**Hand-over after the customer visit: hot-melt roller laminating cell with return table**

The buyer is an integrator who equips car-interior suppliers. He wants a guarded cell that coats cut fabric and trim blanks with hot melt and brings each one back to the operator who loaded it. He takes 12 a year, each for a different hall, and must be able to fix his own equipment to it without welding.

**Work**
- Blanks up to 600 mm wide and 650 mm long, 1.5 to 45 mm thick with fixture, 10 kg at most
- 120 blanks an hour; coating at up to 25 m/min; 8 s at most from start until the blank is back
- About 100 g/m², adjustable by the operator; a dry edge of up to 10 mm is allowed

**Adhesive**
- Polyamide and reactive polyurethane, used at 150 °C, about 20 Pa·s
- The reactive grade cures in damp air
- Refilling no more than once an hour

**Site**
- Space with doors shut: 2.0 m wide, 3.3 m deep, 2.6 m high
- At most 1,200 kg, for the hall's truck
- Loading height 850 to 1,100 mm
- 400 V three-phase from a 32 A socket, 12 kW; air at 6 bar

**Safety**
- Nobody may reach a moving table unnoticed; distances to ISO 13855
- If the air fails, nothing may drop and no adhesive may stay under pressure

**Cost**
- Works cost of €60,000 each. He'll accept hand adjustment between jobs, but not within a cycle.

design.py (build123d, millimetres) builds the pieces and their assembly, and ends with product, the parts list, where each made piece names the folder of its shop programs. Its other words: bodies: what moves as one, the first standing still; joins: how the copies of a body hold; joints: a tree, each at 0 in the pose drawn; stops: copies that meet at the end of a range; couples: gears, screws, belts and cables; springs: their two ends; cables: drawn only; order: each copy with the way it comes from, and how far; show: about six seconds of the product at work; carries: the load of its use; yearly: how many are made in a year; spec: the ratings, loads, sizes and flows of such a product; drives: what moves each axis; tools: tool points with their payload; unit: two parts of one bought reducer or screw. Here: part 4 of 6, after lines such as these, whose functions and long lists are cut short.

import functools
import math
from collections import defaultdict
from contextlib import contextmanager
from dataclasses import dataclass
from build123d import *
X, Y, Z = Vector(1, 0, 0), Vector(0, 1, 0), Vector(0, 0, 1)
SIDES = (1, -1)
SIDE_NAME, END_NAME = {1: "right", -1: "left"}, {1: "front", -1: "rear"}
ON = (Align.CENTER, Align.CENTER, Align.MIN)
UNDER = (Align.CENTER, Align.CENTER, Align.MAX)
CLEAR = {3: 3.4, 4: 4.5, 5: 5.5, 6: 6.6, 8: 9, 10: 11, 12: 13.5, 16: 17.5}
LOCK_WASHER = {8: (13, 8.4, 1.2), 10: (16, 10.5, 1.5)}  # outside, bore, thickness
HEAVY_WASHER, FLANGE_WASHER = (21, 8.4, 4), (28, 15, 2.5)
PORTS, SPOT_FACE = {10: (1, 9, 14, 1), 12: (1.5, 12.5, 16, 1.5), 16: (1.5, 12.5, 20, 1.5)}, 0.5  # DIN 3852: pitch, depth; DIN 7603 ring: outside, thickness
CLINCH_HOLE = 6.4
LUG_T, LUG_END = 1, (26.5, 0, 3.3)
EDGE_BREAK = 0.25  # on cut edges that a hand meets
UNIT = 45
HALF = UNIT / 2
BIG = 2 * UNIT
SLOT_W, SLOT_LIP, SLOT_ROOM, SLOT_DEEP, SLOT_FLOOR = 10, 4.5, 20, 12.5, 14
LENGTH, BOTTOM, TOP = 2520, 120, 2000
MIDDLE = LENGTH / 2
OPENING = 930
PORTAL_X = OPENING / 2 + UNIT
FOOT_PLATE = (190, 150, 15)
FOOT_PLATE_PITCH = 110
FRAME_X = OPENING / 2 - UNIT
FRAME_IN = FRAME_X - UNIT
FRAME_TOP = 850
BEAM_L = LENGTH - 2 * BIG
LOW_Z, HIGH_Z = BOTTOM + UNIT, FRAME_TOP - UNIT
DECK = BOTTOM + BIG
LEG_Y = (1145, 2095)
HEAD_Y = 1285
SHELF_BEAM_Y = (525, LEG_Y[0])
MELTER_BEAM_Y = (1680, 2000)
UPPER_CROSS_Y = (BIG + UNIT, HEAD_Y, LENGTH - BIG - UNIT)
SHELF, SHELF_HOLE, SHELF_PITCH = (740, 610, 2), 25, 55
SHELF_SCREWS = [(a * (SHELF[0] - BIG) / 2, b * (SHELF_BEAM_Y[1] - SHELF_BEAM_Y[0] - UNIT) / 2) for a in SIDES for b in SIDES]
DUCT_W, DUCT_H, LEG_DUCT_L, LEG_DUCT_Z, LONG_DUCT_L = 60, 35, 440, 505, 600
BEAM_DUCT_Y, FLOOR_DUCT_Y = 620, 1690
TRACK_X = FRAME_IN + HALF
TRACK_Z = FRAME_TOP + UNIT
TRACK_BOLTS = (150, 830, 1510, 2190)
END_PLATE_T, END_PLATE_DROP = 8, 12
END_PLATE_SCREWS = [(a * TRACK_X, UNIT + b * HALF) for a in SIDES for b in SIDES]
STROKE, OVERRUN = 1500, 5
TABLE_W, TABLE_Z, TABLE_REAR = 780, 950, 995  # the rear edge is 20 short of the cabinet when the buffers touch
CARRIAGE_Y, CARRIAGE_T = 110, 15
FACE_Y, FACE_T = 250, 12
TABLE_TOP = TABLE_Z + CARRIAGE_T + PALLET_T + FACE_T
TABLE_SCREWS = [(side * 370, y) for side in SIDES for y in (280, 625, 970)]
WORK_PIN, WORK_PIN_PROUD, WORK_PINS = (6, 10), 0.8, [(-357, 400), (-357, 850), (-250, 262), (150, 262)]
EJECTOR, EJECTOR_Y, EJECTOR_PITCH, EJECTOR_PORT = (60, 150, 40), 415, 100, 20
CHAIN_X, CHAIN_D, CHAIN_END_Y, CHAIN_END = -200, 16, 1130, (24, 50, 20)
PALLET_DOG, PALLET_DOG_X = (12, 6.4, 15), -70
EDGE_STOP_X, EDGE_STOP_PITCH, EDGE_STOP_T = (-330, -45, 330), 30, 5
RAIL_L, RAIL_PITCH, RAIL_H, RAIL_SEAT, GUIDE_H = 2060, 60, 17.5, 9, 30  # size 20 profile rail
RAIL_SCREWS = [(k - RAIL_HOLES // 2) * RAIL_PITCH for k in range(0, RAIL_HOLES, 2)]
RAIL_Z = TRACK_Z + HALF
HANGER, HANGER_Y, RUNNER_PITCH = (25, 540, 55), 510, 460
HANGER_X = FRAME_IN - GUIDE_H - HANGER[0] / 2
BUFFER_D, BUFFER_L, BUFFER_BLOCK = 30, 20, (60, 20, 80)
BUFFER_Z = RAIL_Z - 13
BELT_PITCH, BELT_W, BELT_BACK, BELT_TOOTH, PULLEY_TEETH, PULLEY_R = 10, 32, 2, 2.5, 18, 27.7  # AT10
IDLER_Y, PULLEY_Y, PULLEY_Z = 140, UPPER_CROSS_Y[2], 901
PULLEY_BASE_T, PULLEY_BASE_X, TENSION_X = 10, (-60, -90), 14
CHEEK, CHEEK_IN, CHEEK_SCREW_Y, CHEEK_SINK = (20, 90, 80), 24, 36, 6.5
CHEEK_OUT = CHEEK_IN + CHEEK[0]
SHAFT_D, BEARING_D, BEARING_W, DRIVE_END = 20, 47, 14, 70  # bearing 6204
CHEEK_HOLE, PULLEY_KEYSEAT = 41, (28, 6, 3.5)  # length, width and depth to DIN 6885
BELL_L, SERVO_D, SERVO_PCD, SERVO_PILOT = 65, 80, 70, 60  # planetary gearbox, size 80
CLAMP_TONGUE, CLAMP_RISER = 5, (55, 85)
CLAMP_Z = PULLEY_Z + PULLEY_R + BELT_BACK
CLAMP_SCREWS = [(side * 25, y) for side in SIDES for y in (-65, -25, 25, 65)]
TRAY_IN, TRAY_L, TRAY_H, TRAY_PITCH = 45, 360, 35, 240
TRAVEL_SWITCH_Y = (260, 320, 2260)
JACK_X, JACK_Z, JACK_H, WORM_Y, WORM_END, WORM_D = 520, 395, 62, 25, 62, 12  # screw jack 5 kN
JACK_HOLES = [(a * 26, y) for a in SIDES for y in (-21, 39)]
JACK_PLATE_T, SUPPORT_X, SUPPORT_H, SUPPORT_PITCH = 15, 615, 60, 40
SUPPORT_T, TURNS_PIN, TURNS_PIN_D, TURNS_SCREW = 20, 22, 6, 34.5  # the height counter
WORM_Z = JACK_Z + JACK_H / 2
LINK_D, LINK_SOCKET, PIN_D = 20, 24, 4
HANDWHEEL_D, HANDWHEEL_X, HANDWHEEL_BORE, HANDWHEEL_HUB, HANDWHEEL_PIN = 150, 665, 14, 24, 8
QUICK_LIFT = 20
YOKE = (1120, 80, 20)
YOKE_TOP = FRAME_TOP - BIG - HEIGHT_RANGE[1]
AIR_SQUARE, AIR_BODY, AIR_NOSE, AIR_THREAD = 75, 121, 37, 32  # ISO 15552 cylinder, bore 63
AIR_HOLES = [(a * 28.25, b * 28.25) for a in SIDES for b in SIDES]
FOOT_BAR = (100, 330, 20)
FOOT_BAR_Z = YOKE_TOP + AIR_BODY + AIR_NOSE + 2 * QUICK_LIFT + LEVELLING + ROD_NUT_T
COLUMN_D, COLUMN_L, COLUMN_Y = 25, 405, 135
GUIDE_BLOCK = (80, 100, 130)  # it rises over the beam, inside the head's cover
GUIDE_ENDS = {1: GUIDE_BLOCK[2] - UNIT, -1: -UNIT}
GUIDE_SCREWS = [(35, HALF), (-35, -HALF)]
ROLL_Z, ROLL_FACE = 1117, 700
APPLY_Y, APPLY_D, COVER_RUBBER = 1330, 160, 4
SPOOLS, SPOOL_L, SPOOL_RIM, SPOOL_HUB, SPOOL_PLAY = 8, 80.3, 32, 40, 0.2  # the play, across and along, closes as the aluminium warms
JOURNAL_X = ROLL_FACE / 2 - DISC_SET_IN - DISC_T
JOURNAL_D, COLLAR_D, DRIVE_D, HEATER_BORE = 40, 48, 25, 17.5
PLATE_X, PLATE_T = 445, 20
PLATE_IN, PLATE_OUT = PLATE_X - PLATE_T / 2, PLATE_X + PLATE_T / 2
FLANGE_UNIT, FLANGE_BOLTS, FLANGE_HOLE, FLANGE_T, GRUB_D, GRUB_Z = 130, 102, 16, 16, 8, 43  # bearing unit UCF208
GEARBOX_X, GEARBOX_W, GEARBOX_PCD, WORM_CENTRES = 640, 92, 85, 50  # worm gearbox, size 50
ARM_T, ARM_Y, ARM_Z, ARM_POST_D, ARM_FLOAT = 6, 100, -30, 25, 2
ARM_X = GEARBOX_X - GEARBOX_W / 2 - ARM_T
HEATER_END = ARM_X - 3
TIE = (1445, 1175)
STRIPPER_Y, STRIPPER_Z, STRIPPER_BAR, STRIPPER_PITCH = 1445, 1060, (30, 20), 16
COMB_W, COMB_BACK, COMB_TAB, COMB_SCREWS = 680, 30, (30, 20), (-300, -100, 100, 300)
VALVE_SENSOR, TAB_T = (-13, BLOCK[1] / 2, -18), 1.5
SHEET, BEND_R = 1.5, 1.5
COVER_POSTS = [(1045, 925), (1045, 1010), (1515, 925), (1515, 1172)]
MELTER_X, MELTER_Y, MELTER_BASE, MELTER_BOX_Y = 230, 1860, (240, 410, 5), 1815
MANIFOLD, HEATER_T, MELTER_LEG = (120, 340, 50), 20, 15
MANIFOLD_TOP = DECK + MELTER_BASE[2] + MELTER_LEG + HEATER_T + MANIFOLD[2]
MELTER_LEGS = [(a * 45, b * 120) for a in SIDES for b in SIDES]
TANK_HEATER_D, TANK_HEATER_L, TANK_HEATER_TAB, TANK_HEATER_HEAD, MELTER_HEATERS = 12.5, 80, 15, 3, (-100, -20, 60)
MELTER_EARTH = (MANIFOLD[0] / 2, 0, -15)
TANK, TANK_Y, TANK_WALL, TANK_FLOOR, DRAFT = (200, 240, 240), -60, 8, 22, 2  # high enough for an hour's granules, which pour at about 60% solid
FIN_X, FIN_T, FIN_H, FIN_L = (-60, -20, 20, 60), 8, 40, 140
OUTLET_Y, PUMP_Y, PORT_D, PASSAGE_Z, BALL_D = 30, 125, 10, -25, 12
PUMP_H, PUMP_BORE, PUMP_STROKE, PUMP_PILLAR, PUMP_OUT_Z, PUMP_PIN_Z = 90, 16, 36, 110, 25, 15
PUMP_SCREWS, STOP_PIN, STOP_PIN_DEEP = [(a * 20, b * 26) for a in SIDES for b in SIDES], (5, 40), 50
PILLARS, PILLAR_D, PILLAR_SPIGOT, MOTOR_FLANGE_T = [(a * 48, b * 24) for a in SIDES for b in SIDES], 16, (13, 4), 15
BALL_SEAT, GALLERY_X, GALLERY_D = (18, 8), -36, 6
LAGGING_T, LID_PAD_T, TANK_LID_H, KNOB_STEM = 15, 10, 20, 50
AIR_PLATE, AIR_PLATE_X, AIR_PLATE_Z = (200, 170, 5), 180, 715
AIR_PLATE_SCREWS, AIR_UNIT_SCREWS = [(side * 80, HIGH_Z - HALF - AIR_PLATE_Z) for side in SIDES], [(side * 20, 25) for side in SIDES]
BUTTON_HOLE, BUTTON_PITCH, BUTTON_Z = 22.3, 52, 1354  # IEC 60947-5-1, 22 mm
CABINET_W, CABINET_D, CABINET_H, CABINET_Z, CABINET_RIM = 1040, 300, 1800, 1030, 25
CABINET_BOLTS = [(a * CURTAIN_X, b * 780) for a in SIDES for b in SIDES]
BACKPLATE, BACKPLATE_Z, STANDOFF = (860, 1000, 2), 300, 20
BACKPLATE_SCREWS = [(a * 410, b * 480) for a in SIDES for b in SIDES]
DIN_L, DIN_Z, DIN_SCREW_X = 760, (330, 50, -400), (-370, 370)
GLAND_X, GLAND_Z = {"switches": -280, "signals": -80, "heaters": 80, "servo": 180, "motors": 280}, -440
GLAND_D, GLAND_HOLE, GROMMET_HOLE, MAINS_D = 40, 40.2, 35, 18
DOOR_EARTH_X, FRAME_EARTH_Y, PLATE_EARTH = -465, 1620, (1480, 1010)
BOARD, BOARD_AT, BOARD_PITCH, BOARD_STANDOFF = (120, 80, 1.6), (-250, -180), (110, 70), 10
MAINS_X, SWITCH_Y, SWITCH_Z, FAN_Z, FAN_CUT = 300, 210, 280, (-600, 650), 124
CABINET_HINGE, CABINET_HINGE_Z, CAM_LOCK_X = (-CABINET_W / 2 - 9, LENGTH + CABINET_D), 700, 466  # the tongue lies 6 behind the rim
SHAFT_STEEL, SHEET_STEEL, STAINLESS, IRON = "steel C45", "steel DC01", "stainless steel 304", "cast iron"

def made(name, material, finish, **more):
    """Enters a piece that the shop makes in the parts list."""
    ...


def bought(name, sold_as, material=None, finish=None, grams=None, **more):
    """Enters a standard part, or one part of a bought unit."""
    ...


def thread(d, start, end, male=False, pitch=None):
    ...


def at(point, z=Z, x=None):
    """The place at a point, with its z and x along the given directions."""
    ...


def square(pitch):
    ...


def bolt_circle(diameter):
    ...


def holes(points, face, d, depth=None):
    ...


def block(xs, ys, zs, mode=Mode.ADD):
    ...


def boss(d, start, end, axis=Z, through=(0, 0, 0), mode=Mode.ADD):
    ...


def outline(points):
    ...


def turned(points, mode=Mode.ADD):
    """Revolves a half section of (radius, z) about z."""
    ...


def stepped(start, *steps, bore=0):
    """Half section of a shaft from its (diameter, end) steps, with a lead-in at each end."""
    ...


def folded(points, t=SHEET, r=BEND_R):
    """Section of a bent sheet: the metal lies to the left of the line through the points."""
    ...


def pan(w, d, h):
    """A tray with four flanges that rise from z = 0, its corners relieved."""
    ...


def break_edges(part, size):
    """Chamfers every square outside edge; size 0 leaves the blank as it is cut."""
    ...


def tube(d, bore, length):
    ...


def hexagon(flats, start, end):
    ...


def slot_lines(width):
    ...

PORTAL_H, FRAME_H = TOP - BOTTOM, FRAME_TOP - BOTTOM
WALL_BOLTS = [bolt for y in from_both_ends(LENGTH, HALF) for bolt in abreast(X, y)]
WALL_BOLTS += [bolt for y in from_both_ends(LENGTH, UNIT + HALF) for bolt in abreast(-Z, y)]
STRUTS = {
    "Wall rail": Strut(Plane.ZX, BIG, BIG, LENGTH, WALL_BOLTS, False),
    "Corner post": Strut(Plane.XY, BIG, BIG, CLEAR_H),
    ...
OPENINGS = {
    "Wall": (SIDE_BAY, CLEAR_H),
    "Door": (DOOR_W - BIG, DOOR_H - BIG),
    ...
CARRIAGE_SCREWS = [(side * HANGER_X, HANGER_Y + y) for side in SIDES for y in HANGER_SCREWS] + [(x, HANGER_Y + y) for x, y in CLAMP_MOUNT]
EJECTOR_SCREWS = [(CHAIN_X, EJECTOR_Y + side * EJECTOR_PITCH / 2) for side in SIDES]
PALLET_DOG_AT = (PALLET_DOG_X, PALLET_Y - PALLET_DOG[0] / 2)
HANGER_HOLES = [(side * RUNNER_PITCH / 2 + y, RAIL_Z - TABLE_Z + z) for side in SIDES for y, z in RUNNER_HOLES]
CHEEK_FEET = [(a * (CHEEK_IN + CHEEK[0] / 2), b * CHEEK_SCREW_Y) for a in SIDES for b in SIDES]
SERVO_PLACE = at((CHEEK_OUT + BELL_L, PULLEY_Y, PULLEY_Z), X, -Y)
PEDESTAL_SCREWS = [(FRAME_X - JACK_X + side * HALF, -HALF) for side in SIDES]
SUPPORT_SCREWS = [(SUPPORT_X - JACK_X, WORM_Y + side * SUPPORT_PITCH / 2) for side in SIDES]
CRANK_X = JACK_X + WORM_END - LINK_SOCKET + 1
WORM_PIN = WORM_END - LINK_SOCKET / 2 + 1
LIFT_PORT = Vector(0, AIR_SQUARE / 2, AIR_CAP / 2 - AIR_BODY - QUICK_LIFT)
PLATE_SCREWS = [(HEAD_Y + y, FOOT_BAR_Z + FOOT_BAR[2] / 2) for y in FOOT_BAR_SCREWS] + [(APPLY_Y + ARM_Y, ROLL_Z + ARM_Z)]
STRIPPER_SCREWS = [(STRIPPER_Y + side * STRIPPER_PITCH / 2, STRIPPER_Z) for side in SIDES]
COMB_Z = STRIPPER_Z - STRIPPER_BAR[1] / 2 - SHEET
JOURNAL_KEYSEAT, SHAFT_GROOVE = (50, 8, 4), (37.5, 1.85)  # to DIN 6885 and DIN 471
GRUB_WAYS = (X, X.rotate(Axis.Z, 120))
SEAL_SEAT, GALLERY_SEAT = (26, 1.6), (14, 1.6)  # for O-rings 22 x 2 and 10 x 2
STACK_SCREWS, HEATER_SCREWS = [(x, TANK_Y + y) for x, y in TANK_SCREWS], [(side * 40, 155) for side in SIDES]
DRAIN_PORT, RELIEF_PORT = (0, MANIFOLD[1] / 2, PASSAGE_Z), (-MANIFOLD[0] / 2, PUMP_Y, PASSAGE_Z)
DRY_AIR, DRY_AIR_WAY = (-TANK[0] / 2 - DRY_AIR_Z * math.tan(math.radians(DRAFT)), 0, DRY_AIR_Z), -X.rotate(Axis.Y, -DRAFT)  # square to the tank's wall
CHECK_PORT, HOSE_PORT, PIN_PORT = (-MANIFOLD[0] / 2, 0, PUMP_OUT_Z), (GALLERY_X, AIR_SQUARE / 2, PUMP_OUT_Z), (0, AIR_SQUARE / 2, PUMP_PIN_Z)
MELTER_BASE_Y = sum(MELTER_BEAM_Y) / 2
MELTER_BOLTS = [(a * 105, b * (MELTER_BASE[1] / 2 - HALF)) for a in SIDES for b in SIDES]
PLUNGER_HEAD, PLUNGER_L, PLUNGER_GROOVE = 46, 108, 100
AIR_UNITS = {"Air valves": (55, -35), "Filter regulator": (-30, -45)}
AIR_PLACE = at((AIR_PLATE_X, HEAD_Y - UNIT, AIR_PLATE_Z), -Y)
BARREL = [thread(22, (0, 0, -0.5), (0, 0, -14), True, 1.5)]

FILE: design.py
@made("Cabinet back", STAINLESS, "stainless steel")
def make_cabinet_back(edge=EDGE_BREAK):
    with BuildPart() as part:
        block((-CABINET_W / 2, CABINET_W / 2), (0, SHEET), (-CABINET_H / 2, CABINET_H / 2))
        break_edges(part, edge)
        holes([(x, 0, z) for x, z in CABINET_BOLTS], Y, CLEAR[8])
        holes([(x, 0, BACKPLATE_Z + z) for x, z in BACKPLATE_SCREWS], Y, 8.7)
        holes([(x, 0, GLAND_Z) for x in GLAND_X.values()], Y, GLAND_HOLE)
        holes([(0, 0, GLAND_Z)], Y, CLEAR[6])
    return part.part


def cabinet_wall(side):
    """A side wall with a rim for the door."""
    plan = [(CABINET_W / 2, SHEET), (CABINET_W / 2, CABINET_D), (CABINET_W / 2 - CABINET_RIM, CABINET_D)]
    extrude(folded([(side * x, y) for x, y in plan[::side]]), CABINET_H / 2, both=True)


@made("Switch wall", STAINLESS, "stainless steel")
def make_switch_wall(edge=EDGE_BREAK):
    with BuildPart() as part:
        cabinet_wall(1)
        break_edges(part, edge)
        holes([(CABINET_W / 2, SWITCH_Y, SWITCH_Z)], X, BUTTON_HOLE)
    return part.part


@made("Fan wall", STAINLESS, "stainless steel")
def make_fan_wall(edge=EDGE_BREAK):
    with BuildPart() as part:
        cabinet_wall(-1)
        break_edges(part, edge)
        with Locations([(-CABINET_W / 2, CABINET_D / 2, z) for z in FAN_Z]):
            Box(4 * SHEET, FAN_CUT, FAN_CUT, mode=Mode.SUBTRACT)
    return part.part


@made("Cabinet end", STAINLESS, "stainless steel")
def make_cabinet_end():
    with BuildPart() as part:
        pan(CABINET_W - 2 * SHEET, CABINET_D - 2 * SHEET, CABINET_RIM)
        holes([(MAINS_X, 0, 0)], Z, GLAND_HOLE)
    return part.part


GLAND_FLATS, GLAND_THREAD = 53, [thread(GLAND_D, (0, 0, 0), (0, 0, -14), True, 1.5)]


def gland(bore):
    with BuildPart() as part:
        turned([(0, -14), (GLAND_D / 2, -14), (GLAND_D / 2, 0), (23, 0), (23, 38), (17, 46), (0, 46)])
        hexagon(GLAND_FLATS, 0, 7)
        hexagon(GLAND_FLATS, 16, 34)
        Hole(bore / 2)
    return part.part


@bought("Mains gland", "cable gland M40 x 1.5, cable 16 to 28 mm, nylon", "PA6", "grey plastic", 60, threads=GLAND_THREAD)
def make_mains_gland():
    return gland(MAINS_D)


@bought("Bundle gland", "cable gland M40 x 1.5 with insert for several cables, nylon", "PA6", "grey plastic", 60, threads=GLAND_THREAD)
def make_bundle_gland():
    return gland(27)


@bought("Gland nut", "gland locknut M40 x 1.5, nylon", "PA6", "grey plastic", 7, threads=[thread(GLAND_D, (0, 0, 0), (0, 0, 7), pitch=1.5)])
def make_gland_nut():
    with BuildPart() as part:
        hexagon(GLAND_FLATS, 0, 7)
        Hole(GLAND_D / 2)
    return part.part


DOOR_TUBE, DOOR_TUBE_WALL = 20, 1.5
DOOR_SEAL_W, DOOR_SEAL_GAP = 10, 6
CABINET_DOOR_W, CABINET_DOOR_T = CABINET_W - 4 * SHEET, DOOR_SEAL_GAP + DOOR_TUBE + SHEET


@made("Cabinet door", STAINLESS, "stainless steel")
def make_cabinet_door(edge=EDGE_BREAK):
    with BuildPart() as part:
        Box(CABINET_DOOR_W, CABINET_H, SHEET, align=ON)
        break_edges(part, edge)
        holes([(CAM_LOCK_X, 0, 0)], Z, BUTTON_HOLE)
        holes([(DOOR_EARTH_X, GLAND_Z, 0)], Z, CLEAR[6])
    return part.part


@bought("Cabinet door seal", "self-adhesive soft foam strip 10 x 10, 5600 cut from the roll", "foam", "black rubber", 40, flexible=True)
def make_cabinet_door_seal():
    """Drawn as it sits: squeezed 40% on the walls' rims, and 25% on those of the ends, which lie one sheet deeper."""
    w, h = CABINET_DOOR_W - DOOR_TUBE, CABINET_H - DOOR_TUBE
    with BuildPart() as part:
        Box(w + DOOR_SEAL_W, h + DOOR_SEAL_W, DOOR_SEAL_GAP, align=ON)
        Box(CABINET_W - 2 * CABINET_RIM - 2, h + DOOR_SEAL_W, SHEET, align=UNDER)
        Box(w - DOOR_SEAL_W, h - DOOR_SEAL_W, 2 * DOOR_TUBE, mode=Mode.SUBTRACT)
    return part.part


def door_tube(length, edge=0):
    with BuildPart() as part:
        with BuildSketch():
            Rectangle(DOOR_TUBE, DOOR_TUBE)
            offset(amount=-DOOR_TUBE_WALL, mode=Mode.SUBTRACT)
        extrude(amount=length / 2, both=True)
        break_edges(part, edge)
    return part.part


@made("Cabinet door upright", STAINLESS, "stainless steel")
def make_cabinet_door_upright():
    return door_tube(CABINET_H, EDGE_BREAK)


@made("Cabinet door crossbar", STAINLESS, "stainless steel")
def make_cabinet_door_crossbar():
    return door_tube(CABINET_DOOR_W - 2 * DOOR_TUBE)


WELD_HINGE = "lift-off weld-on bullet hinge 16 x 80, stainless, 70 kg a pair"


@bought("Cabinet hinge pin", WELD_HINGE + ": pin half", STAINLESS, "stainless steel", 75)
def make_cabinet_hinge_pin():
    with BuildPart() as part:
        turned(stepped(-40, (16, 0), (9, 25)))
        block((0, 9), (-16, -3), (-40, -1))
    return part.part


@bought("Cabinet hinge socket", WELD_HINGE + ": socket half", STAINLESS, "stainless steel", 55)
def make_cabinet_hinge_socket():
    with BuildPart() as part:
        turned(stepped(0.05, (16, 40)))
        block((0, 9 + 2 * SHEET), (3, 16), (1, 40))
        Hole(4.55, 26)
    return part.part


CAM_LOCK = "quarter-turn cabinet lock 22 mm with tongue"
CAM_LOCK_PLACE = at((CAM_LOCK_X, LENGTH + CABINET_D + CABINET_DOOR_T, CABINET_Z), Y)


@bought("Cabinet lock", CAM_LOCK, "zinc", "chrome", 45, threads=BARREL)
def make_cabinet_lock():
    with BuildPart() as part:
        turned(stepped(-18, (22, 0), (28, 5), bore=12.1))
    return part.part


@bought("Lock ring", "panel nut M22 x 1.5", "steel", "zinc steel", 9, threads=[thread(22, (0, 0, 0), (0, 0, 5), pitch=1.5)])
def make_lock_ring():
    with BuildPart() as part:
        hexagon(27, 0, 5)
        Hole(11)
    return part.part


TONGUE_Z, TONGUE_T, TONGUE_SQUARE = -CABINET_DOOR_T - SHEET, 4, 8


@bought("Lock insert", CAM_LOCK, "zinc", "chrome", 22, threads=[thread(6, (0, 0, TONGUE_Z - 3), (0, 0, TONGUE_Z + 10))])
def make_lock_insert():
    with BuildPart() as part:
        turned(stepped(TONGUE_Z, (16, -18.05), (12, 5.05), (16, 8)))
        block((-3, 3), (-10, 10), (8, 22))
        with Locations((0, 0, TONGUE_Z)):
            Box(TONGUE_SQUARE, TONGUE_SQUARE, 3, align=UNDER)
        holes([(0, 0, TONGUE_Z)], -Z, 6, 10)
    return part.part


@bought("Lock tongue", "tongue 35 with run-up wing for a quarter-turn lock", "steel", "zinc steel", 30)
def make_lock_tongue():
    """The wing rises 5 at 15 degrees, and draws the door onto its seal."""
    land, rise = -4, 5
    toe = land - rise / math.tan(math.radians(15))
    wing = [(land, TONGUE_Z), (toe, TONGUE_Z - rise), (toe, TONGUE_Z - rise - TONGUE_T), (land, TONGUE_Z - TONGUE_T)]
    with BuildPart() as part:
        block((-9, 15), (-9, 9), (TONGUE_Z - TONGUE_T, TONGUE_Z))
        block((15, 35), (land, 9), (TONGUE_Z - TONGUE_T, TONGUE_Z))
        extrude(Plane.YZ.offset(35) * outline(wing), 18, dir=-X)
        Box(TONGUE_SQUARE + 0.1, TONGUE_SQUARE + 0.1, -4 * TONGUE_Z, mode=Mode.SUBTRACT)
    return part.part


@bought("Plate standoff", "STANDOFF M6x20")
def make_plate_standoff():
    return tube(8.7, 6, STANDOFF)


@bought("Board standoff", "STANDOFF M3x10")
def make_board_standoff():
    return tube(4.2, 3, BOARD_STANDOFF)


BOARD_HOLES = [(a * BOARD_PITCH[0] / 2, b * BOARD_PITCH[1] / 2) for a in SIDES for b in SIDES]


@made("Backplate", "galvanised steel DX51D", "zinc steel")
def make_backplate():
    with BuildPart() as part:
        block((-BACKPLATE[0] / 2, BACKPLATE[0] / 2), (0, BACKPLATE[2]), (-BACKPLATE[1] / 2, BACKPLATE[1] / 2))
        holes([(x, 0, z) for x, z in BACKPLATE_SCREWS], Y, CLEAR[6])
        holes([(x, 0, z) for x in DIN_SCREW_X for z in DIN_Z], Y, CLINCH_HOLE)
        holes([(BOARD_AT[0] + x, 0, BOARD_AT[1] + z) for x, z in BOARD_HOLES], Y, 4.2)
    return part.part


@bought("Device rail", "top-hat rail EN 60715, 35 x 7.5, 760 long", "mild steel", "zinc steel", 260)
def make_device_rail():
    half = [(13.5, 0), (13.5, 6.5), (17.5, 6.5), (17.5, 7.5), (12.5, 7.5), (12.5, 1)]
    with BuildPart() as part:
        extrude(Plane.YZ * outline(half + [(-y, z) for y, z in half[::-1]]), DIN_L / 2, both=True)
        holes([(x, 0, 0) for x in DIN_SCREW_X], Z, CLEAR[5])
    return part.part


# name: what is ordered, width, height, depth, grams, colour, rail, x of each copy
DEVICES = {
    "Breakers": ("circuit breakers and residual-current device, 13 modules, 400 V 25 A", 234, 85, 70, 1500, "white", 0, (230,)),
    "Contactor": ("safety contactor 400 V 25 A, coil 24 V", 45, 85, 95, 500, "grey", 0, (80, 30)),
    "Power supply": ("rail power supply 230 V to 24 V 240 W", 60, 125, 115, 900, "grey", 0, (-40,)),
    "Safety controller": ("safety controller 24 V, 10 ms, 16 inputs, 8 outputs", 45, 100, 115, 300, "yellow", 0, (-110,)),
    "PLC": ("PLC 24 V, 24 inputs, 2 analog inputs, 16 outputs, Ethernet and RS-485", 130, 100, 75, 550, "dark grey", 0, (-210,)),
    "Network switch": ("Ethernet switch 24 V, five ports", 30, 100, 75, 200, "dark grey", 0, (-310,)),
    "Servo drive": ("servo drive 230 V 750 W, 13 A peak, with braking resistor, safe stop, safely limited speed and safe brake output", 60, 170, 170, 1600, "black", 1, (300,)),
    "Inverter": ("inverter 400 V 0.75 kW with safe torque off and encoder input", 72, 160, 140, 1200, "dark grey", 1, (190, 90)),
    "Heater contactor": ("contactor 400 V 25 A, three poles, coil 24 V", 45, 85, 95, 450, "grey", 1, (5,)),
    "Heater relay": ("solid state relay 230 V 20 A on its heat sink, control 24 V", 23, 100, 110, 260, "black", 1, (-130, -170, -210, -250, -290)),
    "Terminals": ("terminal strip, 110 ways with earth terminals", 680, 55, 48, 1500, "grey", 2, (0,)),
}


def make_device(name):
    """A unit that clips on the top-hat rail."""
    _, w, h, d = DEVICES[name][:4]
    with BuildPart() as part:
        block((-w / 2, w / 2), (-h / 2, h / 2), (4.5, 0.7 * d))
        block((-w / 2, w / 2), (-0.3 * h, 0.3 * h), (0.7 * d, d))
        block((-w, w), (-17.5, 17.5), (6.5, 7.5), Mode.SUBTRACT)
        block((-w, w), (-17, 17), (0, 6.5), Mode.SUBTRACT)
    return part.part


@made("Heater board", "FR4", "green plastic")
def make_heater_board():
    with BuildPart() as part:
        Box(*BOARD, align=ON)
        holes([(x, y, 0) for x, y in BOARD_HOLES], Z, 3.2)
    return part.part


@bought("Main switch knob", "main switch 400 V 32 A, 3-pole: lockable knob, 22 mm fixing", "PA6", "#7a1420 plastic", 60, threads=BARREL)
def make_main_switch_knob():
    with BuildPart() as part:
        boss(22, -14, 0)
        Box(64, 64, 5, align=ON)
        boss(52, 5, 18)
        Box(12, 56, 34, align=ON)
    return part.part


@bought("Main switch body", "main switch 400 V 32 A, 3-pole: contact body", "PA6", "grey plastic", 220, threads=[thread(22, (0, 0, 0), (0, 0, -8), pitch=1.5)])
def make_main_switch_body():
    with BuildPart() as part:
        Box(54, 64, 70, align=UNDER)
        Hole(11, 14)
    return part.part


def vent(depth):
    with BuildPart() as part:
        Box(150, 150, 6, align=ON)
        Box(FAN_CUT - 0.4, FAN_CUT - 0.4, depth, align=UNDER)
        block((-FAN_CUT / 2 - 0.5, FAN_CUT / 2 + 0.5), (-10, 10), (-SHEET - 3, -SHEET))  # barbs
        Box(FAN_CUT - 4, FAN_CUT - 4, depth, align=UNDER, mode=Mode.SUBTRACT)
        with GridLocations(1, 12, 1, 9):
            Box(112, 6, 12, mode=Mode.SUBTRACT)
    return part.part


@bought("Filter fan", "snap-in filter fan 24 V 5 W, 55 m3/h", "ABS", "light grey plastic", 420)
def make_filter_fan():
    return vent(60)


@bought("Outlet filter", "snap-in outlet filter 150 x 150", "ABS", "light grey plastic", 150)
def make_outlet_filter():
    return vent(22)


PLUG_D, PLUG_Y = 72, LENGTH + 420


@bought("Mains plug", "plug IEC 60309, 3P+N+E, 400 V 32 A", "PA6", "#c0281e plastic", 280)
def make_mains_plug():
    with BuildPart() as part:
        turned([(0, 0), (16, 0), (20, 30), (PLUG_D / 2, 50), (PLUG_D / 2, 125), (31.7, 125), (31.7, 170), (28.5, 170), (28.5, 125), (0, 125)])
        with Locations((0, 0, 125)), PolarLocations(15.2, 5):
            Cylinder(3, 42, align=ON)
    return part.part


# ---------------------------------------------------------------- putting together
# The fit_ functions follow the fitter: each call places copies, enters them in their body and adds a step to the order.

PLACES, BODIES, JOINS, ORDER = defaultdict(list), defaultdict(list), [], []
OPEN_STEPS, OPEN_BODIES, EARTHS = [ORDER], ["frame"], {}
CAP, BUTTON_HEADED, COUNTERSUNK = ("Cap screw", "ISO4762"), ("Button screw", "ISO7380"), ("Countersunk screw", "ISO10642")
SCREW_LENGTHS = (10, 12, 16, 20, 25, 30, 35, 40, 45, 50, 55, 60, 70, 80, 90, 100)
THROUGH_PROFILE = BIG - SLOT_DEEP  # grip of a screw whose head lies in the far slot
HALF_TURNS = {(1, 1, 1): Rot(0, 0, 0), (1, -1, -1): Rot(180, 0, 0), (-1, 1, -1): Rot(0, 180, 0), (-1, -1, 1): Rot(0, 0, 180)}


def spot(where, *point):
    """Where a point of a placed piece lies in the cell."""
    return (where * Pos(*point)).position


def heading(where, way):
    return spot(where, way) - where.position


def listed(point):
    return [round(value, 4) + 0.0 for value in point]


def facing(side):
    """Leaves a right-hand piece as it is, and turns it about z for the left."""
    return HALF_TURNS[side, side, 1]


def copy_of(name, where, body=None):
    """Enters one more copy of a piece, and gives its name."""
    PLACES[name].append(where)
    copy = f"{name}-{len(PLACES[name])}"
    BODIES[body or OPEN_BODIES[-1]].append(copy)
    return copy


def step(copies, way=None, travel=150, **how):
    OPEN_STEPS[-1].append({"put": list(copies), **({"from": listed(way), "travel": travel} if way else {}), **how})
    return copies


def put(name, where, way=None, travel=150, body=None, **how):
    """Puts one copy in its place, coming from that way."""
    return step([copy_of(name, where, body)], way, travel, **how)[0]


def put_all(name, places, way, travel=150):
    return step([copy_of(name, where) for where in places], way, travel)


def put_unit(parts, where, way=None, travel=150):
    """Puts a bought unit; a part that moves is given as (name, body)."""
    parts = [(part, None) if isinstance(part, str) else part for part in parts]
    return step([copy_of(name, where, body) for name, body in parts], way, travel)


def join(how, copy, *others):
    JOINS.extend([other, copy, how] for other in others)


@contextmanager
def moving(body):
    OPEN_BODIES.append(body)
    yield
    OPEN_BODIES.pop()


@contextmanager
def aside(name, way=None, travel=150, **how):
    """What is put inside is built on the bench, and then goes in as one."""
    OPEN_STEPS.append([])
    yield
    steps = OPEN_STEPS.pop()
    OPEN_STEPS[-1].append({"group": name, "steps": steps})
    step([f"@{name}"], way, travel, **how)


def screws(kind, m, length, points, face, clear=2, then=None):
    """They come from so far clear of their holes, and before that from the side, if "then" gives one."""
    name = f"{kind[0]} M{m}x{length}"
    bought(name, f"{kind[1]} M{m}x{length}", finish="zinc steel")
    heads = [copy_of(name, at(point, face)) for point in points]
    return step(heads, path=[listed(face * (length + clear)), listed(then)]) if then else step(heads, face, length + clear)


def slot_nuts(m, points, face, along):
    """Hammer nuts drop into a slot and take a quarter turn."""
    for point in points:
        seat = Vector(point) - face * SLOT_LIP
        put(f"Hammer nut M{m}", at(seat, face, along), face, BIG, turn={"at": listed(seat), "axis": listed(face), "angle": 90})


def lock_washers(m, points, face, travel=20):
    """Gives the points where the screws' heads then bear."""
    put_all(f"Lock washer M{m}", [at(point, face) for point in points], face, travel)
    return [Vector(point) + face * LOCK_WASHER[m][2] for point in points]


def slot_screws(kind, m, grip, points, face, then=None):
    """They enter the hammer nuts, which begin 2 under the face, by one diameter at least."""
    if grip == THROUGH_PROFILE:
        lock_washers(m, [Vector(point) + face * grip for point in points], face, BIG)
        grip += LOCK_WASHER[m][2]
    length = next(length for length in SCREW_LENGTHS if length >= grip + 2 + m)
    return screws(kind, m, length, [Vector(point) + face * grip for point in points], face, BIG, then)


@contextmanager
def on_slots(points, face, along, m, grip, kind=CAP, then=None):
    """Nuts go into the slots first, then what is put inside, then its screws."""
    slot_nuts(m, points, face, along)
    yield
    slot_screws(kind, m, grip, points, face, then)


def mount(name, where, spots, along, m, grip, kind=CAP):
    """Screws a piece to a profile by its face z = 0."""
    face = heading(where, Z)
    with on_slots([spot(where, x, y) for x, y in spots], face, along, m, grip, kind):
        return put(name, where, face)


def pair(pitch, y=0):
    return [(side * pitch / 2, y) for side in SIDES]


def clinch_nuts(sheet, points, face):
    join("press", sheet, *put_all("Clinch nut", [at(point, face) for point in points], face, 10))


def tie_mounts(points, out):
    """Each stands inside a sheet, on a screw from outside."""
    put_all("Tie mount", [at(Vector(point) - out * SHEET, -out) for point in points], -out, 10)
    screws(BUTTON_HEADED, 5, 8, points, out)


def screw_in(name, m, point, face):
    """A fitting goes into its port on a copper ring."""
    seat = at(point - face * SPOT_FACE, face)
    put(f"Sealing ring M{m}", seat, face, 20)
    put(name, seat * Pos(0, 0, PORTS[m][3]), face)


def earth(name, point, face, way, nut=False):
    """A lug whose wire leaves that way, on a screw of its own: into a thread, or through a sheet into a nut."""
    where = at(point, face, way)
    EARTHS[name] = spot(where, LUG_END)
    if nut:
        screws(BUTTON_HEADED, 6, 10, [spot(where, 0, 0, -SHEET)], -face)
    put("Earth lug", where, face, 20)
    if nut:
        put("Earth nut", where * Pos(0, 0, LUG_T), face, 20)
    else:
        screws(BUTTON_HEADED, 6, 10, [spot(where, 0, 0, LUG_T)], face)


def fit_gland(name, point, out):
    put(name, at(point, out), out, 20)
    put("Gland nut", at(point - out * SHEET, -out), -out, 60)


def strut_of(copy):
    name, number = copy.rsplit("-", 1)
    return STRUTS[name], PLACES[name][int(number) - 1]


def bolt(copy, *others):
    """Bolts a strut to the tapped cores of those that butt against it."""
    bar, where = strut_of(copy)
    cores = [spot(place, core) for other, place in map(strut_of, others) for end in (0, other.length) for core in other.cores(end)]
    rows = defaultdict(list)
    for point, face, thick in bar.bolt_holes():
        if any((spot(where, point - face * thick) - core).length < 1 for core in cores):
            rows[tuple(listed(heading(where, face))), thick].append(spot(where, point - face * SLOT_DEEP))
    for (face, thick), points in rows.items():
        screws(CAP, 8, thick + 10, points, Vector(face))


def centred(name, middle, *signs):
    """The place of a strut by its middle, after a half turn that reverses two axes."""
    bar = STRUTS[name]
    return Pos(*middle) * HALF_TURNS[signs or (1, 1, 1)] * Pos(bar.plane.z_dir * (-bar.length / 2))


def gusset(corner, first, second, slot=None):
    """A bracket whose legs run the first and the second way from a corner."""
    with on_slots([Vector(corner) + first * HALF], second, slot or first, 8, 6), on_slots([Vector(corner) + second * HALF], first, second, 8, 6):
        put("Gusset", at(corner, second, first), (first + second).normalized(), 60)


def glaze(opening, middle, face, way):
    """The gasket is laid round the pane's edge, and both slide into the slots."""
    where = at(middle, face, Z.cross(face))
    with aside(f"{opening.lower()} pane {len(PLACES[f'{opening} pane']) + 1}", way, OPENINGS[opening][0] / 2):
        put(f"{opening} pane", where)
        put(f"{opening} gasket", where, in_place="wound")


def foot(x, y, under):
    with aside(f"foot {len(PLACES['Foot base']) + 1}", -Z, 60):
        put_unit(["Foot base", "Foot stud"], Pos(x, y))
        put("Lock nut", at((x, y, under), -Z), Z, 80)


def fit_lower_frame():
    left = put("Left lower beam", Pos(-FRAME_X, BIG, LOW_Z))
    crossing = put_all("Cross beam", [Pos(-FRAME_IN, y, LOW_Z) for y in (*SHELF_BEAM_Y, *MELTER_BEAM_Y)], Z)
    right = put("Right lower beam", Pos(FRAME_X, BIG, LOW_Z), X)
    legs = []
    for side, beam in zip(SIDES, (right, left)):
        legs += put_all("Frame leg", [Pos(side * FRAME_X, y, DECK) for y in LEG_Y], Z)
        bolt(beam, *crossing, *legs)
        gusset((side * (FRAME_X + HALF), LEG_Y[0] + UNIT, DECK), Y, Z)
        bolt(beam, put("Jack pedestal", Pos(side * FRAME_X, HEAD_Y, DECK), Z))
        with on_slots([(side * TRACK_X, HEAD_Y + y, BOTTOM) for y, _ in pair(FOOT_PLATE_PITCH)], -Z, Y, 8, FOOT_PLATE[2]):
            put("Foot plate", Pos(side * FRAME_X, HEAD_Y, BOTTOM) * facing(side), X * side, 200)
        foot(side * PORTAL_X, HEAD_Y, BOTTOM - FOOT_PLATE[2])
    mount("Shelf", Pos(0, sum(SHELF_BEAM_Y) / 2, DECK), SHELF_SCREWS, X, 6, SHELF[2], BUTTON_HEADED)
    mount("Floor duct", at((-TRACK_X, FLOOR_DUCT_Y, DECK), Z, Y), pair(LONG_DUCT_L - BIG), Y, 6, 2)
    bond = (TRACK_X, FRAME_EARTH_Y, DECK)
    slot_nuts(6, [bond], Z, Y)  # its teeth cut through the anodising
    earth("frame", bond, Z, Y)
    return legs, [right, left]


def fit_heaters(name, places, tab):
    put_all(name, places, X)
    screws(CAP, 4, 8, [spot(where, tab, 0, TAB_T) for where in places], X)


def fit_pump(base):
    flange = base * Pos(0, 0, PUMP_H + PUMP_PILLAR)
    nose = flange * Pos(0, 0, MOTOR_FLANGE_T)
    plunger = nose * Pos(0, 0, -AIR_NOSE)
    with aside("pump body", Z):
        join("glue", put("Pump body", base), put("Pump lagging", base, Y))
        put("Ball stop pin", at(spot(base, PIN_PORT) - Y * STOP_PIN_DEEP, Y), Y)
        screw_in("Pin plug", 10, spot(base, PIN_PORT), Y)
        screw_in("Outlet valve", 16, spot(base, CHECK_PORT), -X)
        screw_in("Hose end", 12, spot(base, HOSE_PORT), Y)
    screws(CAP, 8, 110, [spot(base, x, y, PUMP_H) for x, y in PUMP_SCREWS], Z)
    put_all("Pump pillar", [base * Pos(x, y, PUMP_H) for x, y in PILLARS], Z)
    with aside("pump motor", Z, 200):
        put_unit(["Pump cylinder", ("Pump rod", "plunger")], nose * Rot(0, 0, 90) * Rot(0, 180, 0))  # its ports face -x
        put("Pump flange", flange, -Z)
        screws(CAP, 8, 30, [spot(flange, x, y) for x, y in AIR_HOLES], -Z)
        put("Plunger", plunger, -Z, body="plunger")
        put("Plunger seal", plunger * Pos(0, 0, -PLUNGER_GROOVE), -Z, 20, "plunger")
    screws(CAP, 8, 150, [spot(nose, x, y) for x, y in PILLARS], Z)


def fit_melter():
    top, base = Pos(MELTER_X, MELTER_Y, MANIFOLD_TOP), Pos(MELTER_X, MELTER_BASE_Y, DECK)
    heater, tank, pump = top * Pos(0, 0, -MANIFOLD[2]), top * Pos(0, TANK_Y), top * Pos(0, PUMP_Y)
    with on_slots([spot(base, x, y) for x, y in MELTER_BOLTS], Z, X, 8, MELTER_BASE[2]), aside("melter", Z, 600):
        manifold = put("Manifold", top)
        join("press", manifold, put("Ball seat", pump * Pos(0, 0, -SEAL_SEAT[1]), Z))
        screw_in("Drain cock", 16, spot(top, DRAIN_PORT), Y)
        screw_in("Relief valve", 16, spot(top, RELIEF_PORT), -X)
        put("Tank sensor", at(spot(tank, MANIFOLD[0] / 2, 0, PASSAGE_Z), X), X)
        put_all("Port seal", [top * Pos(0, y, -SEAL_SEAT[1] / 2) for y in (OUTLET_Y, PUMP_Y)], Z)
        pot = put("Tank", tank, Z, 400)
        put("Heater plate", heater, -Z)
        fit_heaters("Tank heater", [at(spot(heater, MANIFOLD[0] / 2, y, -HEATER_T / 2), X) for y in MELTER_HEATERS], TANK_HEATER_TAB)
        earth("melter", spot(top, MELTER_EARTH), X, Y)
        for length, points in ((90, STACK_SCREWS), (35, HEATER_SCREWS)):
            screws(CAP, 8, length, [spot(heater, x, y, -HEATER_T) for x, y in points], -Z)
        put_all("Melter spacer", [heater * Pos(x, y, -HEATER_T - MELTER_LEG) for x, y in MELTER_LEGS], -Z)
        put("Melter base", base, -Z)
        screws(COUNTERSUNK, 5, 35, [(MELTER_X + x, MELTER_Y + y, DECK) for x, y in MELTER_LEGS], -Z)
    put("Gallery seal", pump * Pos(GALLERY_X, 0, -GALLERY_SEAT[1] / 2), Z)
    put("Inlet ball", pump * Pos(0, 0, math.sqrt(BALL_D**2 - PORT_D**2) / 2 - SEAL_SEAT[1]), Z)
    fit_pump(pump)
    for copy, name, where in ((manifold, "Manifold", top), (pot, "Tank", tank)):
        join("glue", copy, put(f"{name} lagging", where, in_place="wound"))
    put("Dry air jet", at(spot(tank, DRY_AIR), DRY_AIR_WAY), DRY_AIR_WAY, 30)
    floor, lid_top = tank * Pos(0, 0, TANK_FLOOR + FIN_H), tank * Pos(0, 0, TANK[2] + SHEET)
    with aside("strainer", Z, 250):
        strainer = put("Strainer", floor)
        join("weld", strainer, put("Strainer bail", floor * Pos(0, 0, SHEET), Z))
    with aside("tank lid", Z):
        cover = put("Tank lid", at(lid_top.position, -Z))
        join("glue", cover, put("Lid lagging", lid_top, Z))
        put("Knob stem", lid_top, Z)
        screws(CAP, 8, 65, [spot(lid_top, 0, 0, -SHEET)], -Z)
        put("Lid knob", lid_top * Pos(0, 0, KNOB_STEM), Z)
    join("rests", pot, strainer, cover)
    mount("Frame terminal box", at((FRAME_X, MELTER_BOX_Y, DECK), Z, Y), pair(220, HALF), Y, 6, 2)


def fit_jack(side):
    foot_of_jack = Pos(side * JACK_X, HEAD_Y, JACK_Z)
    with aside(f"{SIDE_NAME[side]} jack", X * side):
        put_unit(["Jack case", ("Jack worm", "handwheel"), ("Jack spindle", "yoke")], foot_of_jack)
        put("Jack plate", foot_of_jack * Pos(0, 0, -JACK_PLATE_T / 2) * HALF_TURNS[side, 1, side], -Z)
        screws(CAP, 8, 25, [spot(foot_of_jack, x, y, -JACK_PLATE_T) for x, y in JACK_HOLES], -Z)
    screws(CAP, 8, 35, [spot(foot_of_jack, side * x, y) for x, y in PEDESTAL_SCREWS], Z)


def fit_lift():
    def on_worm(x, z=X):
        return at((x, HEAD_Y + WORM_Y, WORM_Z), z)

    fit_jack(-1)
    link = put("Link shaft", on_worm(0), X, body="handwheel")
    fit_jack(1)
    put("Shaft support", Pos(SUPPORT_X, HEAD_Y + WORM_Y, JACK_Z), X)
    screws(CAP, 6, 70, [(JACK_X + x, HEAD_Y + y, JACK_Z + SUPPORT_H) for x, y in SUPPORT_SCREWS], Z)
    with moving("handwheel"):
        join("press", link, *put_all("Spring pin 4x20", [on_worm(side * (JACK_X - WORM_PIN), Z) for side in SIDES], Z))
        shaft = put("Handwheel shaft", on_worm(CRANK_X), X)
        counter = on_worm(SUPPORT_X + SUPPORT_T / 2)
        put_unit([("Height counter", "frame"), "Height counter hub"], counter, X)
        put("Set screw", counter * at((0, LINK_D / 2 + 5.9, TURNS_SCREW), Y), Z, 20)
        put("Handwheel", on_worm(HANDWHEEL_X), X)
        join("press", shaft, put("Spring pin 4x20", on_worm(JACK_X + WORM_PIN, Z), Z), put("Spring pin 4x30", on_worm(HANDWHEEL_X + HANDWHEEL_PIN, Z), Z))
    with moving("yoke"):
        put("Yoke", Pos(0, HEAD_Y, YOKE_TOP), Z)
        screws(COUNTERSUNK, 10, 40, [(side * JACK_X, HEAD_Y, YOKE_TOP) for side in SIDES], Z)


def fit_upper_frame(legs, lower_beams):
    with aside("upper frame", Z):
        left = put("Left upper beam", Pos(-FRAME_X, BIG, HIGH_Z))
        crossing = put_all("Cross beam", [Pos(-FRAME_IN, y, HIGH_Z) for y in UPPER_CROSS_Y], Z)
        right = put("Right upper beam", Pos(FRAME_X, BIG, HIGH_Z), X)
        for beam in (left, right):
            bolt(beam, *crossing)
        put("Chain rest", Pos(CHAIN_X, UPPER_CROSS_Y[0] + UNIT, HIGH_Z - HALF), Z)
        for way, y in zip(SIDES, UPPER_CROSS_Y):
            gusset((CHAIN_X + HALF, y + way * UNIT, HIGH_Z - HALF), X, Y * way)
        mount("Chain end", Pos(CHAIN_X, CHAIN_END_Y, HIGH_Z), [(0, 0)], Y, 6, CHAIN_END[2])
        mount("Air plate", AIR_PLACE, AIR_PLATE_SCREWS, X, 8, AIR_PLATE[2])
        for name, (x, y) in AIR_UNITS.items():
            put(name, AIR_PLACE * Pos(x, y, AIR_PLATE[2]), -Y)
            screws(CAP, 5, 10, [spot(AIR_PLACE, x + u, y + v, AIR_PLATE[2] + 5) for u, v in AIR_UNIT_SCREWS], -Y)
    for beam in (left, right):
        bolt(beam, *legs)
    for end in SIDES:
        here = Pos(0, MIDDLE) * facing(end) * Pos(0, -MIDDLE)
        for side in SIDES:
            post = put("Frame post", here * centred("Frame post", (side * FRAME_X, UNIT, BOTTOM + FRAME_H / 2), side, 1, side), Y * -end)
            bolt(post, left, right, *lower_beams)
            join("press", post, put("Large cap", here * Pos(side * FRAME_X, UNIT, FRAME_TOP), Z))
            join("press", post, put("Large cap", here * at((side * FRAME_X, UNIT, BOTTOM), -Z), -Z, 60))
    for side in SIDES:
        gusset((side * (FRAME_X + HALF), LEG_Y[1] + UNIT, FRAME_TOP - BIG), Y, -Z)
        for y in (HEAD_Y - COLUMN_Y, HEAD_Y + COLUMN_Y):
            slots = [(side * OPENING / 2, y + side * along, HIGH_Z + z) for along, z in GUIDE_SCREWS]
            with on_slots(slots, X * side, Y, 8, GUIDE_BLOCK[0]), aside(f"column guide {len(PLACES['Guide block']) + 1}", X * side):
                guide = put("Guide block", Pos(side * JACK_X, y, HIGH_Z) * facing(side))
                join("press", guide, *[put("Column bush" if side > 0 else "Floating bush", at((side * JACK_X, y, HIGH_Z + z), Z * way), Z * way) for way, z in GUIDE_ENDS.items()])
        with moving("yoke"):
            cylinder = Pos(side * JACK_X, HEAD_Y, YOKE_TOP + AIR_BODY + QUICK_LIFT)
            with aside(f"{SIDE_NAME[side]} lift cylinder", Z):
                put_unit(["Lift cylinder", ("Lift rod", "head")], cylinder)
                put("Lift check valve", cylinder * at(LIFT_PORT, Y), Y, 20)
            screws(CAP, 8, 35, [(side * JACK_X + x, HEAD_Y + y, YOKE_TOP - YOKE[2]) for x, y in AIR_HOLES], -Z)
    for y in LEG_Y:
        mount("Leg duct", at((OPENING / 2, y + HALF, LEG_DUCT_Z), X, Z), pair(LEG_DUCT_L - BIG), Z, 6, 2)
    mount("Beam duct", at((OPENING / 2, BEAM_DUCT_Y, HIGH_Z + HALF), X, Y), pair(LONG_DUCT_L - BIG), Y, 6, 2)

def fit_track(side):
    inward, wall = X * -side, side * FRAME_IN
    rail = at((wall, MIDDLE, RAIL_Z), inward, Y)
    with on_slots([(side * TRACK_X, BIG + y, FRAME_TOP) for y in TRACK_BOLTS], Z, Y, 8, THROUGH_PROFILE), aside(f"{SIDE_NAME[side]} track", Z):
        put("Track", Pos(side * TRACK_X, BIG, TRACK_Z))
        put("Slot bar", rail * Pos(0, 0, -SLOT_LIP), -Y, BEAM_L)
        put("Guide rail", rail, inward)
        screws(CAP, 5, 20, [spot(rail, x, 0, RAIL_SEAT) for x in RAIL_SCREWS], inward)
        with moving("table"):
            put_all("Guide carriage", [at((wall, HANGER_Y + y, RAIL_Z), inward, Y) for y, _ in pair(RUNNER_PITCH)], -Y, 700)
        for way, y in ((1, HANGER_Y - OVERRUN), (-1, HANGER_Y + STROKE + OVERRUN)):
            seat = y - way * (HANGER[1] / 2 + BUFFER_L)
            middle = seat - way * BUFFER_BLOCK[1] / 2
            with on_slots([(wall, middle, TRACK_Z + z) for z in slot_lines(BIG)], inward, Y, 8, BUFFER_BLOCK[0]), aside(f"{END_NAME[way]} {SIDE_NAME[side]} buffer", inward):
                put("Buffer block", Pos(wall, middle, TRACK_Z) * facing(side))
                put("Buffer", at((side * HANGER_X, seat, BUFFER_Z), Y * way), Y * way)
        if side < 0:
            for y in TRAVEL_SWITCH_Y:
                mount("Travel switch", at((wall, y, TRACK_Z - HALF), inward, Z), [(0, 0)], Y, 6, 50)


def fit_pulley_shaft(name, axis, body):
    """On the bench each bearing is pressed by its inner ring up to the pulley's hub, with the shaft's other end on the anvil."""
    with aside(f"{body} set", -X):
        with moving(body):
            shaft = put(name, axis)
            put("Pulley key", axis * at((SHAFT_D / 2 - PULLEY_KEYSEAT[2], 0, 0), X, Z), heading(axis, X))
            put("Pulley", axis, -X)
        for side in SIDES:
            _, inner = put_unit(["Pulley bearing outer ring", ("Pulley bearing inner ring", body)], at(spot(axis, 0, 0, side * CHEEK_IN), X * side), X * side)
            join("press", shaft, inner)


def fit_pulley_stand(y, body, driven):
    """It is built up from the right cheek to the left, and the cheeks' shoulders locate the outer rings both ways."""
    centre = Pos(0, y, PULLEY_Z)
    axis = at(centre.position, X) * Rot(0, 0, 0 if driven else 180 / PULLEY_TEETH)
    shaft_name = "Drive shaft" if driven else "Idler shaft"
    shaft = f"{shaft_name}-1"
    if driven:
        _, output, _, _ = put_unit(["Servo gearbox", ("Servo output", body), "Servo stator", ("Servo rotor", "servo rotor")], SERVO_PLACE)
        coupling = put("Coupling", axis * Pos(0, 0, CHEEK_OUT + 4), -X, body=body)
        JOINS.extend([[coupling, output, "clamp"], [coupling, shaft, "clamp"]])
        put("Coupling bell", axis * Pos(0, 0, CHEEK_OUT), -X)
    put("Pulley cheek", centre * Pos(CHEEK_IN), -X if driven else None)
    if driven:
        screws(CAP, 6, 90, [spot(axis, u, v, CHEEK_IN + CHEEK_SINK) for u, v in bolt_circle(SERVO_PCD)], -X)
    fit_pulley_shaft(shaft_name, axis, body)
    put("Pulley cheek", centre * facing(-1) * Pos(CHEEK_IN), -X)
    put("Pulley base", Pos(0, y, FRAME_TOP), -Z)
    screws(COUNTERSUNK, 6, 20, [(u, y + v, FRAME_TOP) for u, v in CHEEK_FEET], -Z)


def fit_table():
    for y, beam, body in ((PULLEY_Y, UPPER_CROSS_Y[2], "drive pulley"), (IDLER_Y, UPPER_CROSS_Y[0], "idler")):
        bolts = [(x, beam + line, FRAME_TOP) for x in PULLEY_BASE_X for line in slot_lines(BIG)]
        with on_slots(bolts, Z, X, 8, PULLEY_BASE_T + HEAVY_WASHER[2]):
            with aside(f"{body} stand", Z):
                fit_pulley_stand(y, body, y == PULLEY_Y)
            put_all("Heavy washer", [Pos(point) * Pos(0, 0, PULLEY_BASE_T) for point in bolts], Z, 20)
    for end in SIDES:
        plate = Pos(0, MIDDLE - end * BEAM_L / 2, FRAME_TOP) * facing(end)
        put("End plate", plate, Z)
        screws(BUTTON_HEADED, 8, 30, [spot(plate, x, -END_PLATE_T, z) for x, z in END_PLATE_SCREWS], Y * -end)
    put("Belt", at((0, IDLER_Y, PULLEY_Z), X), in_place="threaded")
    with moving("table"):
        put("Belt jaw", Pos(0, HANGER_Y, CLAMP_Z - BELT_BACK), X)
        put("Belt clamp", Pos(0, HANGER_Y, CLAMP_Z), Z)
        screws(COUNTERSUNK, 5, 20, [(x, HANGER_Y + y, CLAMP_Z + CLAMP_TONGUE) for x, y in CLAMP_SCREWS], Z)
    for end in SIDES:
        screws(CAP, 5, 25, [(side * TENSION_X, end_y(end, BIG - END_PLATE_T), FRAME_TOP + PULLEY_BASE_T / 2) for side in SIDES], Y * -end)
    with moving("table"):
        for side in SIDES:
            put("Hanger", Pos(side * HANGER_X, HANGER_Y, TABLE_Z), Z)
            screws(CAP, 5, 30, [(side * (HANGER_X - HANGER[0] / 2), HANGER_Y + y, TABLE_Z + z) for y, z in HANGER_HOLES], X * -side)
        with aside("carriage", Z):
            put("Carriage plate", Pos(0, TABLE_REAR, TABLE_Z))
            put("Ejector", Pos(CHAIN_X, EJECTOR_Y, TABLE_Z), -Z)
            screws(CAP, 6, 50, [(x, y, TABLE_Z - EJECTOR[2]) for x, y in EJECTOR_SCREWS], -Z)
        screws(COUNTERSUNK, 8, 30, [(x, y, TABLE_Z + CARRIAGE_T) for x, y in CARRIAGE_SCREWS], Z)
        put("Pallet dog", Pos(*PALLET_DOG_AT, TABLE_Z + CARRIAGE_T), Z)
        screws(CAP, 6, 25, [(*PALLET_DOG_AT, TABLE_Z + CARRIAGE_T + PALLET_DOG[2])], Z)
        put("Pallet frame", Pos(0, TABLE_REAR, TABLE_Z + CARRIAGE_T), Z)
        face = put("Table face", Pos(0, TABLE_REAR, TABLE_TOP - FACE_T), Z)
        join("press", face, *put_all("Work pin", [Pos(x, y, TABLE_TOP + WORK_PIN_PROUD - WORK_PIN[1]) for x, y in WORK_PINS], Z))
        screws(COUNTERSUNK, 8, 45, [(x, y, TABLE_TOP) for x, y in TABLE_SCREWS], Z)
        stops = [at((x, CARRIAGE_Y, TABLE_Z + CARRIAGE_T / 2), -Y) for x in EDGE_STOP_X]
        put_all("Edge stop", stops, -Y)
        screws(CAP, 5, 16, [spot(stop, x, 0, EDGE_STOP_T) for stop in stops for x, _ in pair(EDGE_STOP_PITCH)], -Y)


def fit_drip_guards():
    for side, name in zip(SIDES, ("Drip tray", "Roofed drip tray")):
        inward, slots = X * -side, [Vector(side * FRAME_IN, HEAD_Y + y, TRACK_Z - HALF) for y, _ in pair(TRAY_PITCH)]
        mount("Rail roof", Pos(side * TRACK_X, HEAD_Y, TRACK_Z + UNIT) * facing(-side), [(0, y) for y, _ in pair(TRAY_PITCH)], Y, 6, SHEET, BUTTON_HEADED)
        slot_nuts(6, slots, inward, Y)
        with aside(name.lower(), path=[listed(inward * (TRAY_IN - BELT_W / 2 - 2)), [0, 0, 150]]):
            tray = put(name, Pos(0, HEAD_Y, FRAME_TOP))
            for way in SIDES:
                middle = (side * (FRAME_IN + TRAY_IN) / 2, HEAD_Y + way * TRAY_L / 2, FRAME_TOP + TRAY_H / 2)
                join("weld", tray, put("Tray end", at(middle, Y * way), Y * way))
        step([copy_of("Tray screw", at(point + inward * SHEET, inward)) for point in slots], path=[listed(inward * UNIT), [0, 0, 150]])


def on_roller(y, x, top=Z):
    """A place on a roller's axis, looking outward."""
    return at((x, y, ROLL_Z), X if x > 0 else -X, top)


def fit_roller(name, y):
    shell = put(f"{name} shell", at((-ROLL_FACE / 2, y, ROLL_Z), X))
    for k in range(SPOOLS):
        put(f"{name} spool", at(((k - SPOOLS / 2) * SPOOL_L, y, ROLL_Z), X), X, ROLL_FACE)
    for side, kind in zip(SIDES, ("Drive", "Heater")):
        disc = put(f"{name} disc", on_roller(y, side * JOURNAL_X), X * side)
        join("weld", disc, shell, put(f"{kind} journal", on_roller(y, side * JOURNAL_X), X * side))
    return shell


def fit_roller_ends(name, y, way):
    """The gearmotor on the right journal and the heater on the left; their arms point to the rear (way 1) or the front."""
    roller, rotor = f"{name.lower()} roller", f"{name.lower()} rotor"
    journal_copy = f"Heater journal-{1 if way > 0 else 2}"
    put("Journal key", Pos(GEARBOX_X, y, ROLL_Z + DRIVE_D / 2 - JOURNAL_KEYSEAT[2]), Z, body=roller)
    with aside(f"{name.lower()} drive", X):
        put_unit([f"{name} gearbox", (f"{name} worm wheel", roller), f"{name} stator", (f"{name} rotor", rotor)], Pos(GEARBOX_X, y, ROLL_Z) * facing(way))
        put("Torque arm", at((ARM_X + ARM_T * (1 - way) / 2, y, ROLL_Z), X * way, Y * way), -X)
        screws(CAP, 8, 16, [(ARM_X, y + u, ROLL_Z + v) for u, v in bolt_circle(GEARBOX_PCD)], -X)
    swing = Rot(0, 0, (1 + way) * math.degrees(math.atan2(-ARM_Z, ARM_Y)))
    _, collar = put_unit(["Slip ring stator", ("Slip ring rotor", roller)], on_roller(y, -ARM_X, Y * way) * swing, -X)
    JOINS.append([collar, journal_copy, "clamp"])
    for side in SIDES:
        put("Arm screw", at((side * (ARM_X - ARM_FLOAT), y + way * ARM_Y, ROLL_Z + ARM_Z), X * side), X * side, 30)  # the arm floats on it as the roller grows
    with moving(roller):
        put("End washer", on_roller(y, GEARBOX_X + GEARBOX_W / 2), X)
        screws(CAP, 10, 25, lock_washers(10, [(GEARBOX_X + GEARBOX_W / 2 + ARM_T, y, ROLL_Z)], X), X)
        put("Heating rod", on_roller(y, -HEATER_END), -X, 1000)


def fit_stripper():
    comb = Pos(0, STRIPPER_Y, COMB_Z)
    eye = Vector(0, STRIPPER_Y + COMB_TAB[1], ROLL_Z)
    with aside("stripper", -X):
        put("Stripper bar", Pos(0, STRIPPER_Y, STRIPPER_Z))
        put("Stripper comb", comb, -Z)
        screws(BUTTON_HEADED, 5, 8, [spot(comb, x, 0) for x in COMB_SCREWS], -Z)
        put("Roller sensor", at(eye, Y), Y)
        put("Roller sensor nut", at(eye - Y * SHEET, -Y), -Y)


def fit_stand():
    with aside("application roller"), moving("application roller"):
        shell = fit_roller("Application", APPLY_Y)
        join("overmould", shell, put("Roller cover", at((-ROLL_FACE / 2, APPLY_Y, ROLL_Z), X), X, 1100))
    for side, journal_copy in zip(SIDES, ("Drive journal-1", "Heater journal-1")):
        out, unit = X * side, on_roller(APPLY_Y, side * PLATE_OUT)
        with aside(f"{SIDE_NAME[side]} cheek", out, 300):
            put("Side plate", Pos(side * PLATE_X, APPLY_Y, ROLL_Z))
            bearing = "Bearing unit" if side > 0 else "Floating bearing unit"
            put_unit([f"{bearing} housing", (f"{bearing} inner ring", "application roller")], unit, out)
            put_all("Flange washer", [unit * Pos(u, v, FLANGE_T) for u, v in square(FLANGE_BOLTS)], out, 30)
            screws(CAP, 14, 35, [spot(unit, u, v, FLANGE_T + FLANGE_WASHER[2]) for u, v in square(FLANGE_BOLTS)], out)
            put("Foot bar", Pos(side * JACK_X, HEAD_Y, FOOT_BAR_Z) * facing(side), out)
            put("Plate post", at((side * PLATE_OUT, APPLY_Y + ARM_Y, ROLL_Z + ARM_Z), out), out)
            screws(CAP, 10, 40, [(side * PLATE_IN, y, z) for y, z in PLATE_SCREWS], -out)
            put_all("Column", [Pos(side * JACK_X, HEAD_Y + y, FOOT_BAR_Z) for y, _ in pair(2 * COLUMN_Y)], -Z)
            screws(CAP, 12, 40, [(side * JACK_X, HEAD_Y + y, FOOT_BAR_Z + FOOT_BAR[2]) for y, _ in pair(2 * COLUMN_Y)], Z)
            put_all("Long cover post" if side > 0 else "Short cover post", [at((side * PLATE_OUT, y, z), out) for y, z in COVER_POSTS], out)
            screws(CAP, 8, 35, [(side * PLATE_IN, y, z) for y, z in COVER_POSTS], -out)
        if side > 0:
            earth("head", (PLATE_OUT, *PLATE_EARTH), X, -Z)
            put("Stand tie", at((-PLATE_IN, *TIE), X), -X)
            fit_stripper()
        screws(CAP, 10, 40, [(side * PLATE_OUT, *TIE)], out)
        screws(CAP, 8, 35, [(side * PLATE_OUT, y, z) for y, z in STRIPPER_SCREWS], out)
        for way in GRUB_WAYS:
            put("Bearing set screw", unit * at(way * (JOURNAL_D / 2 + GRUB_D) + Z * GRUB_Z, way, Z), heading(unit, way), 20, "application roller")
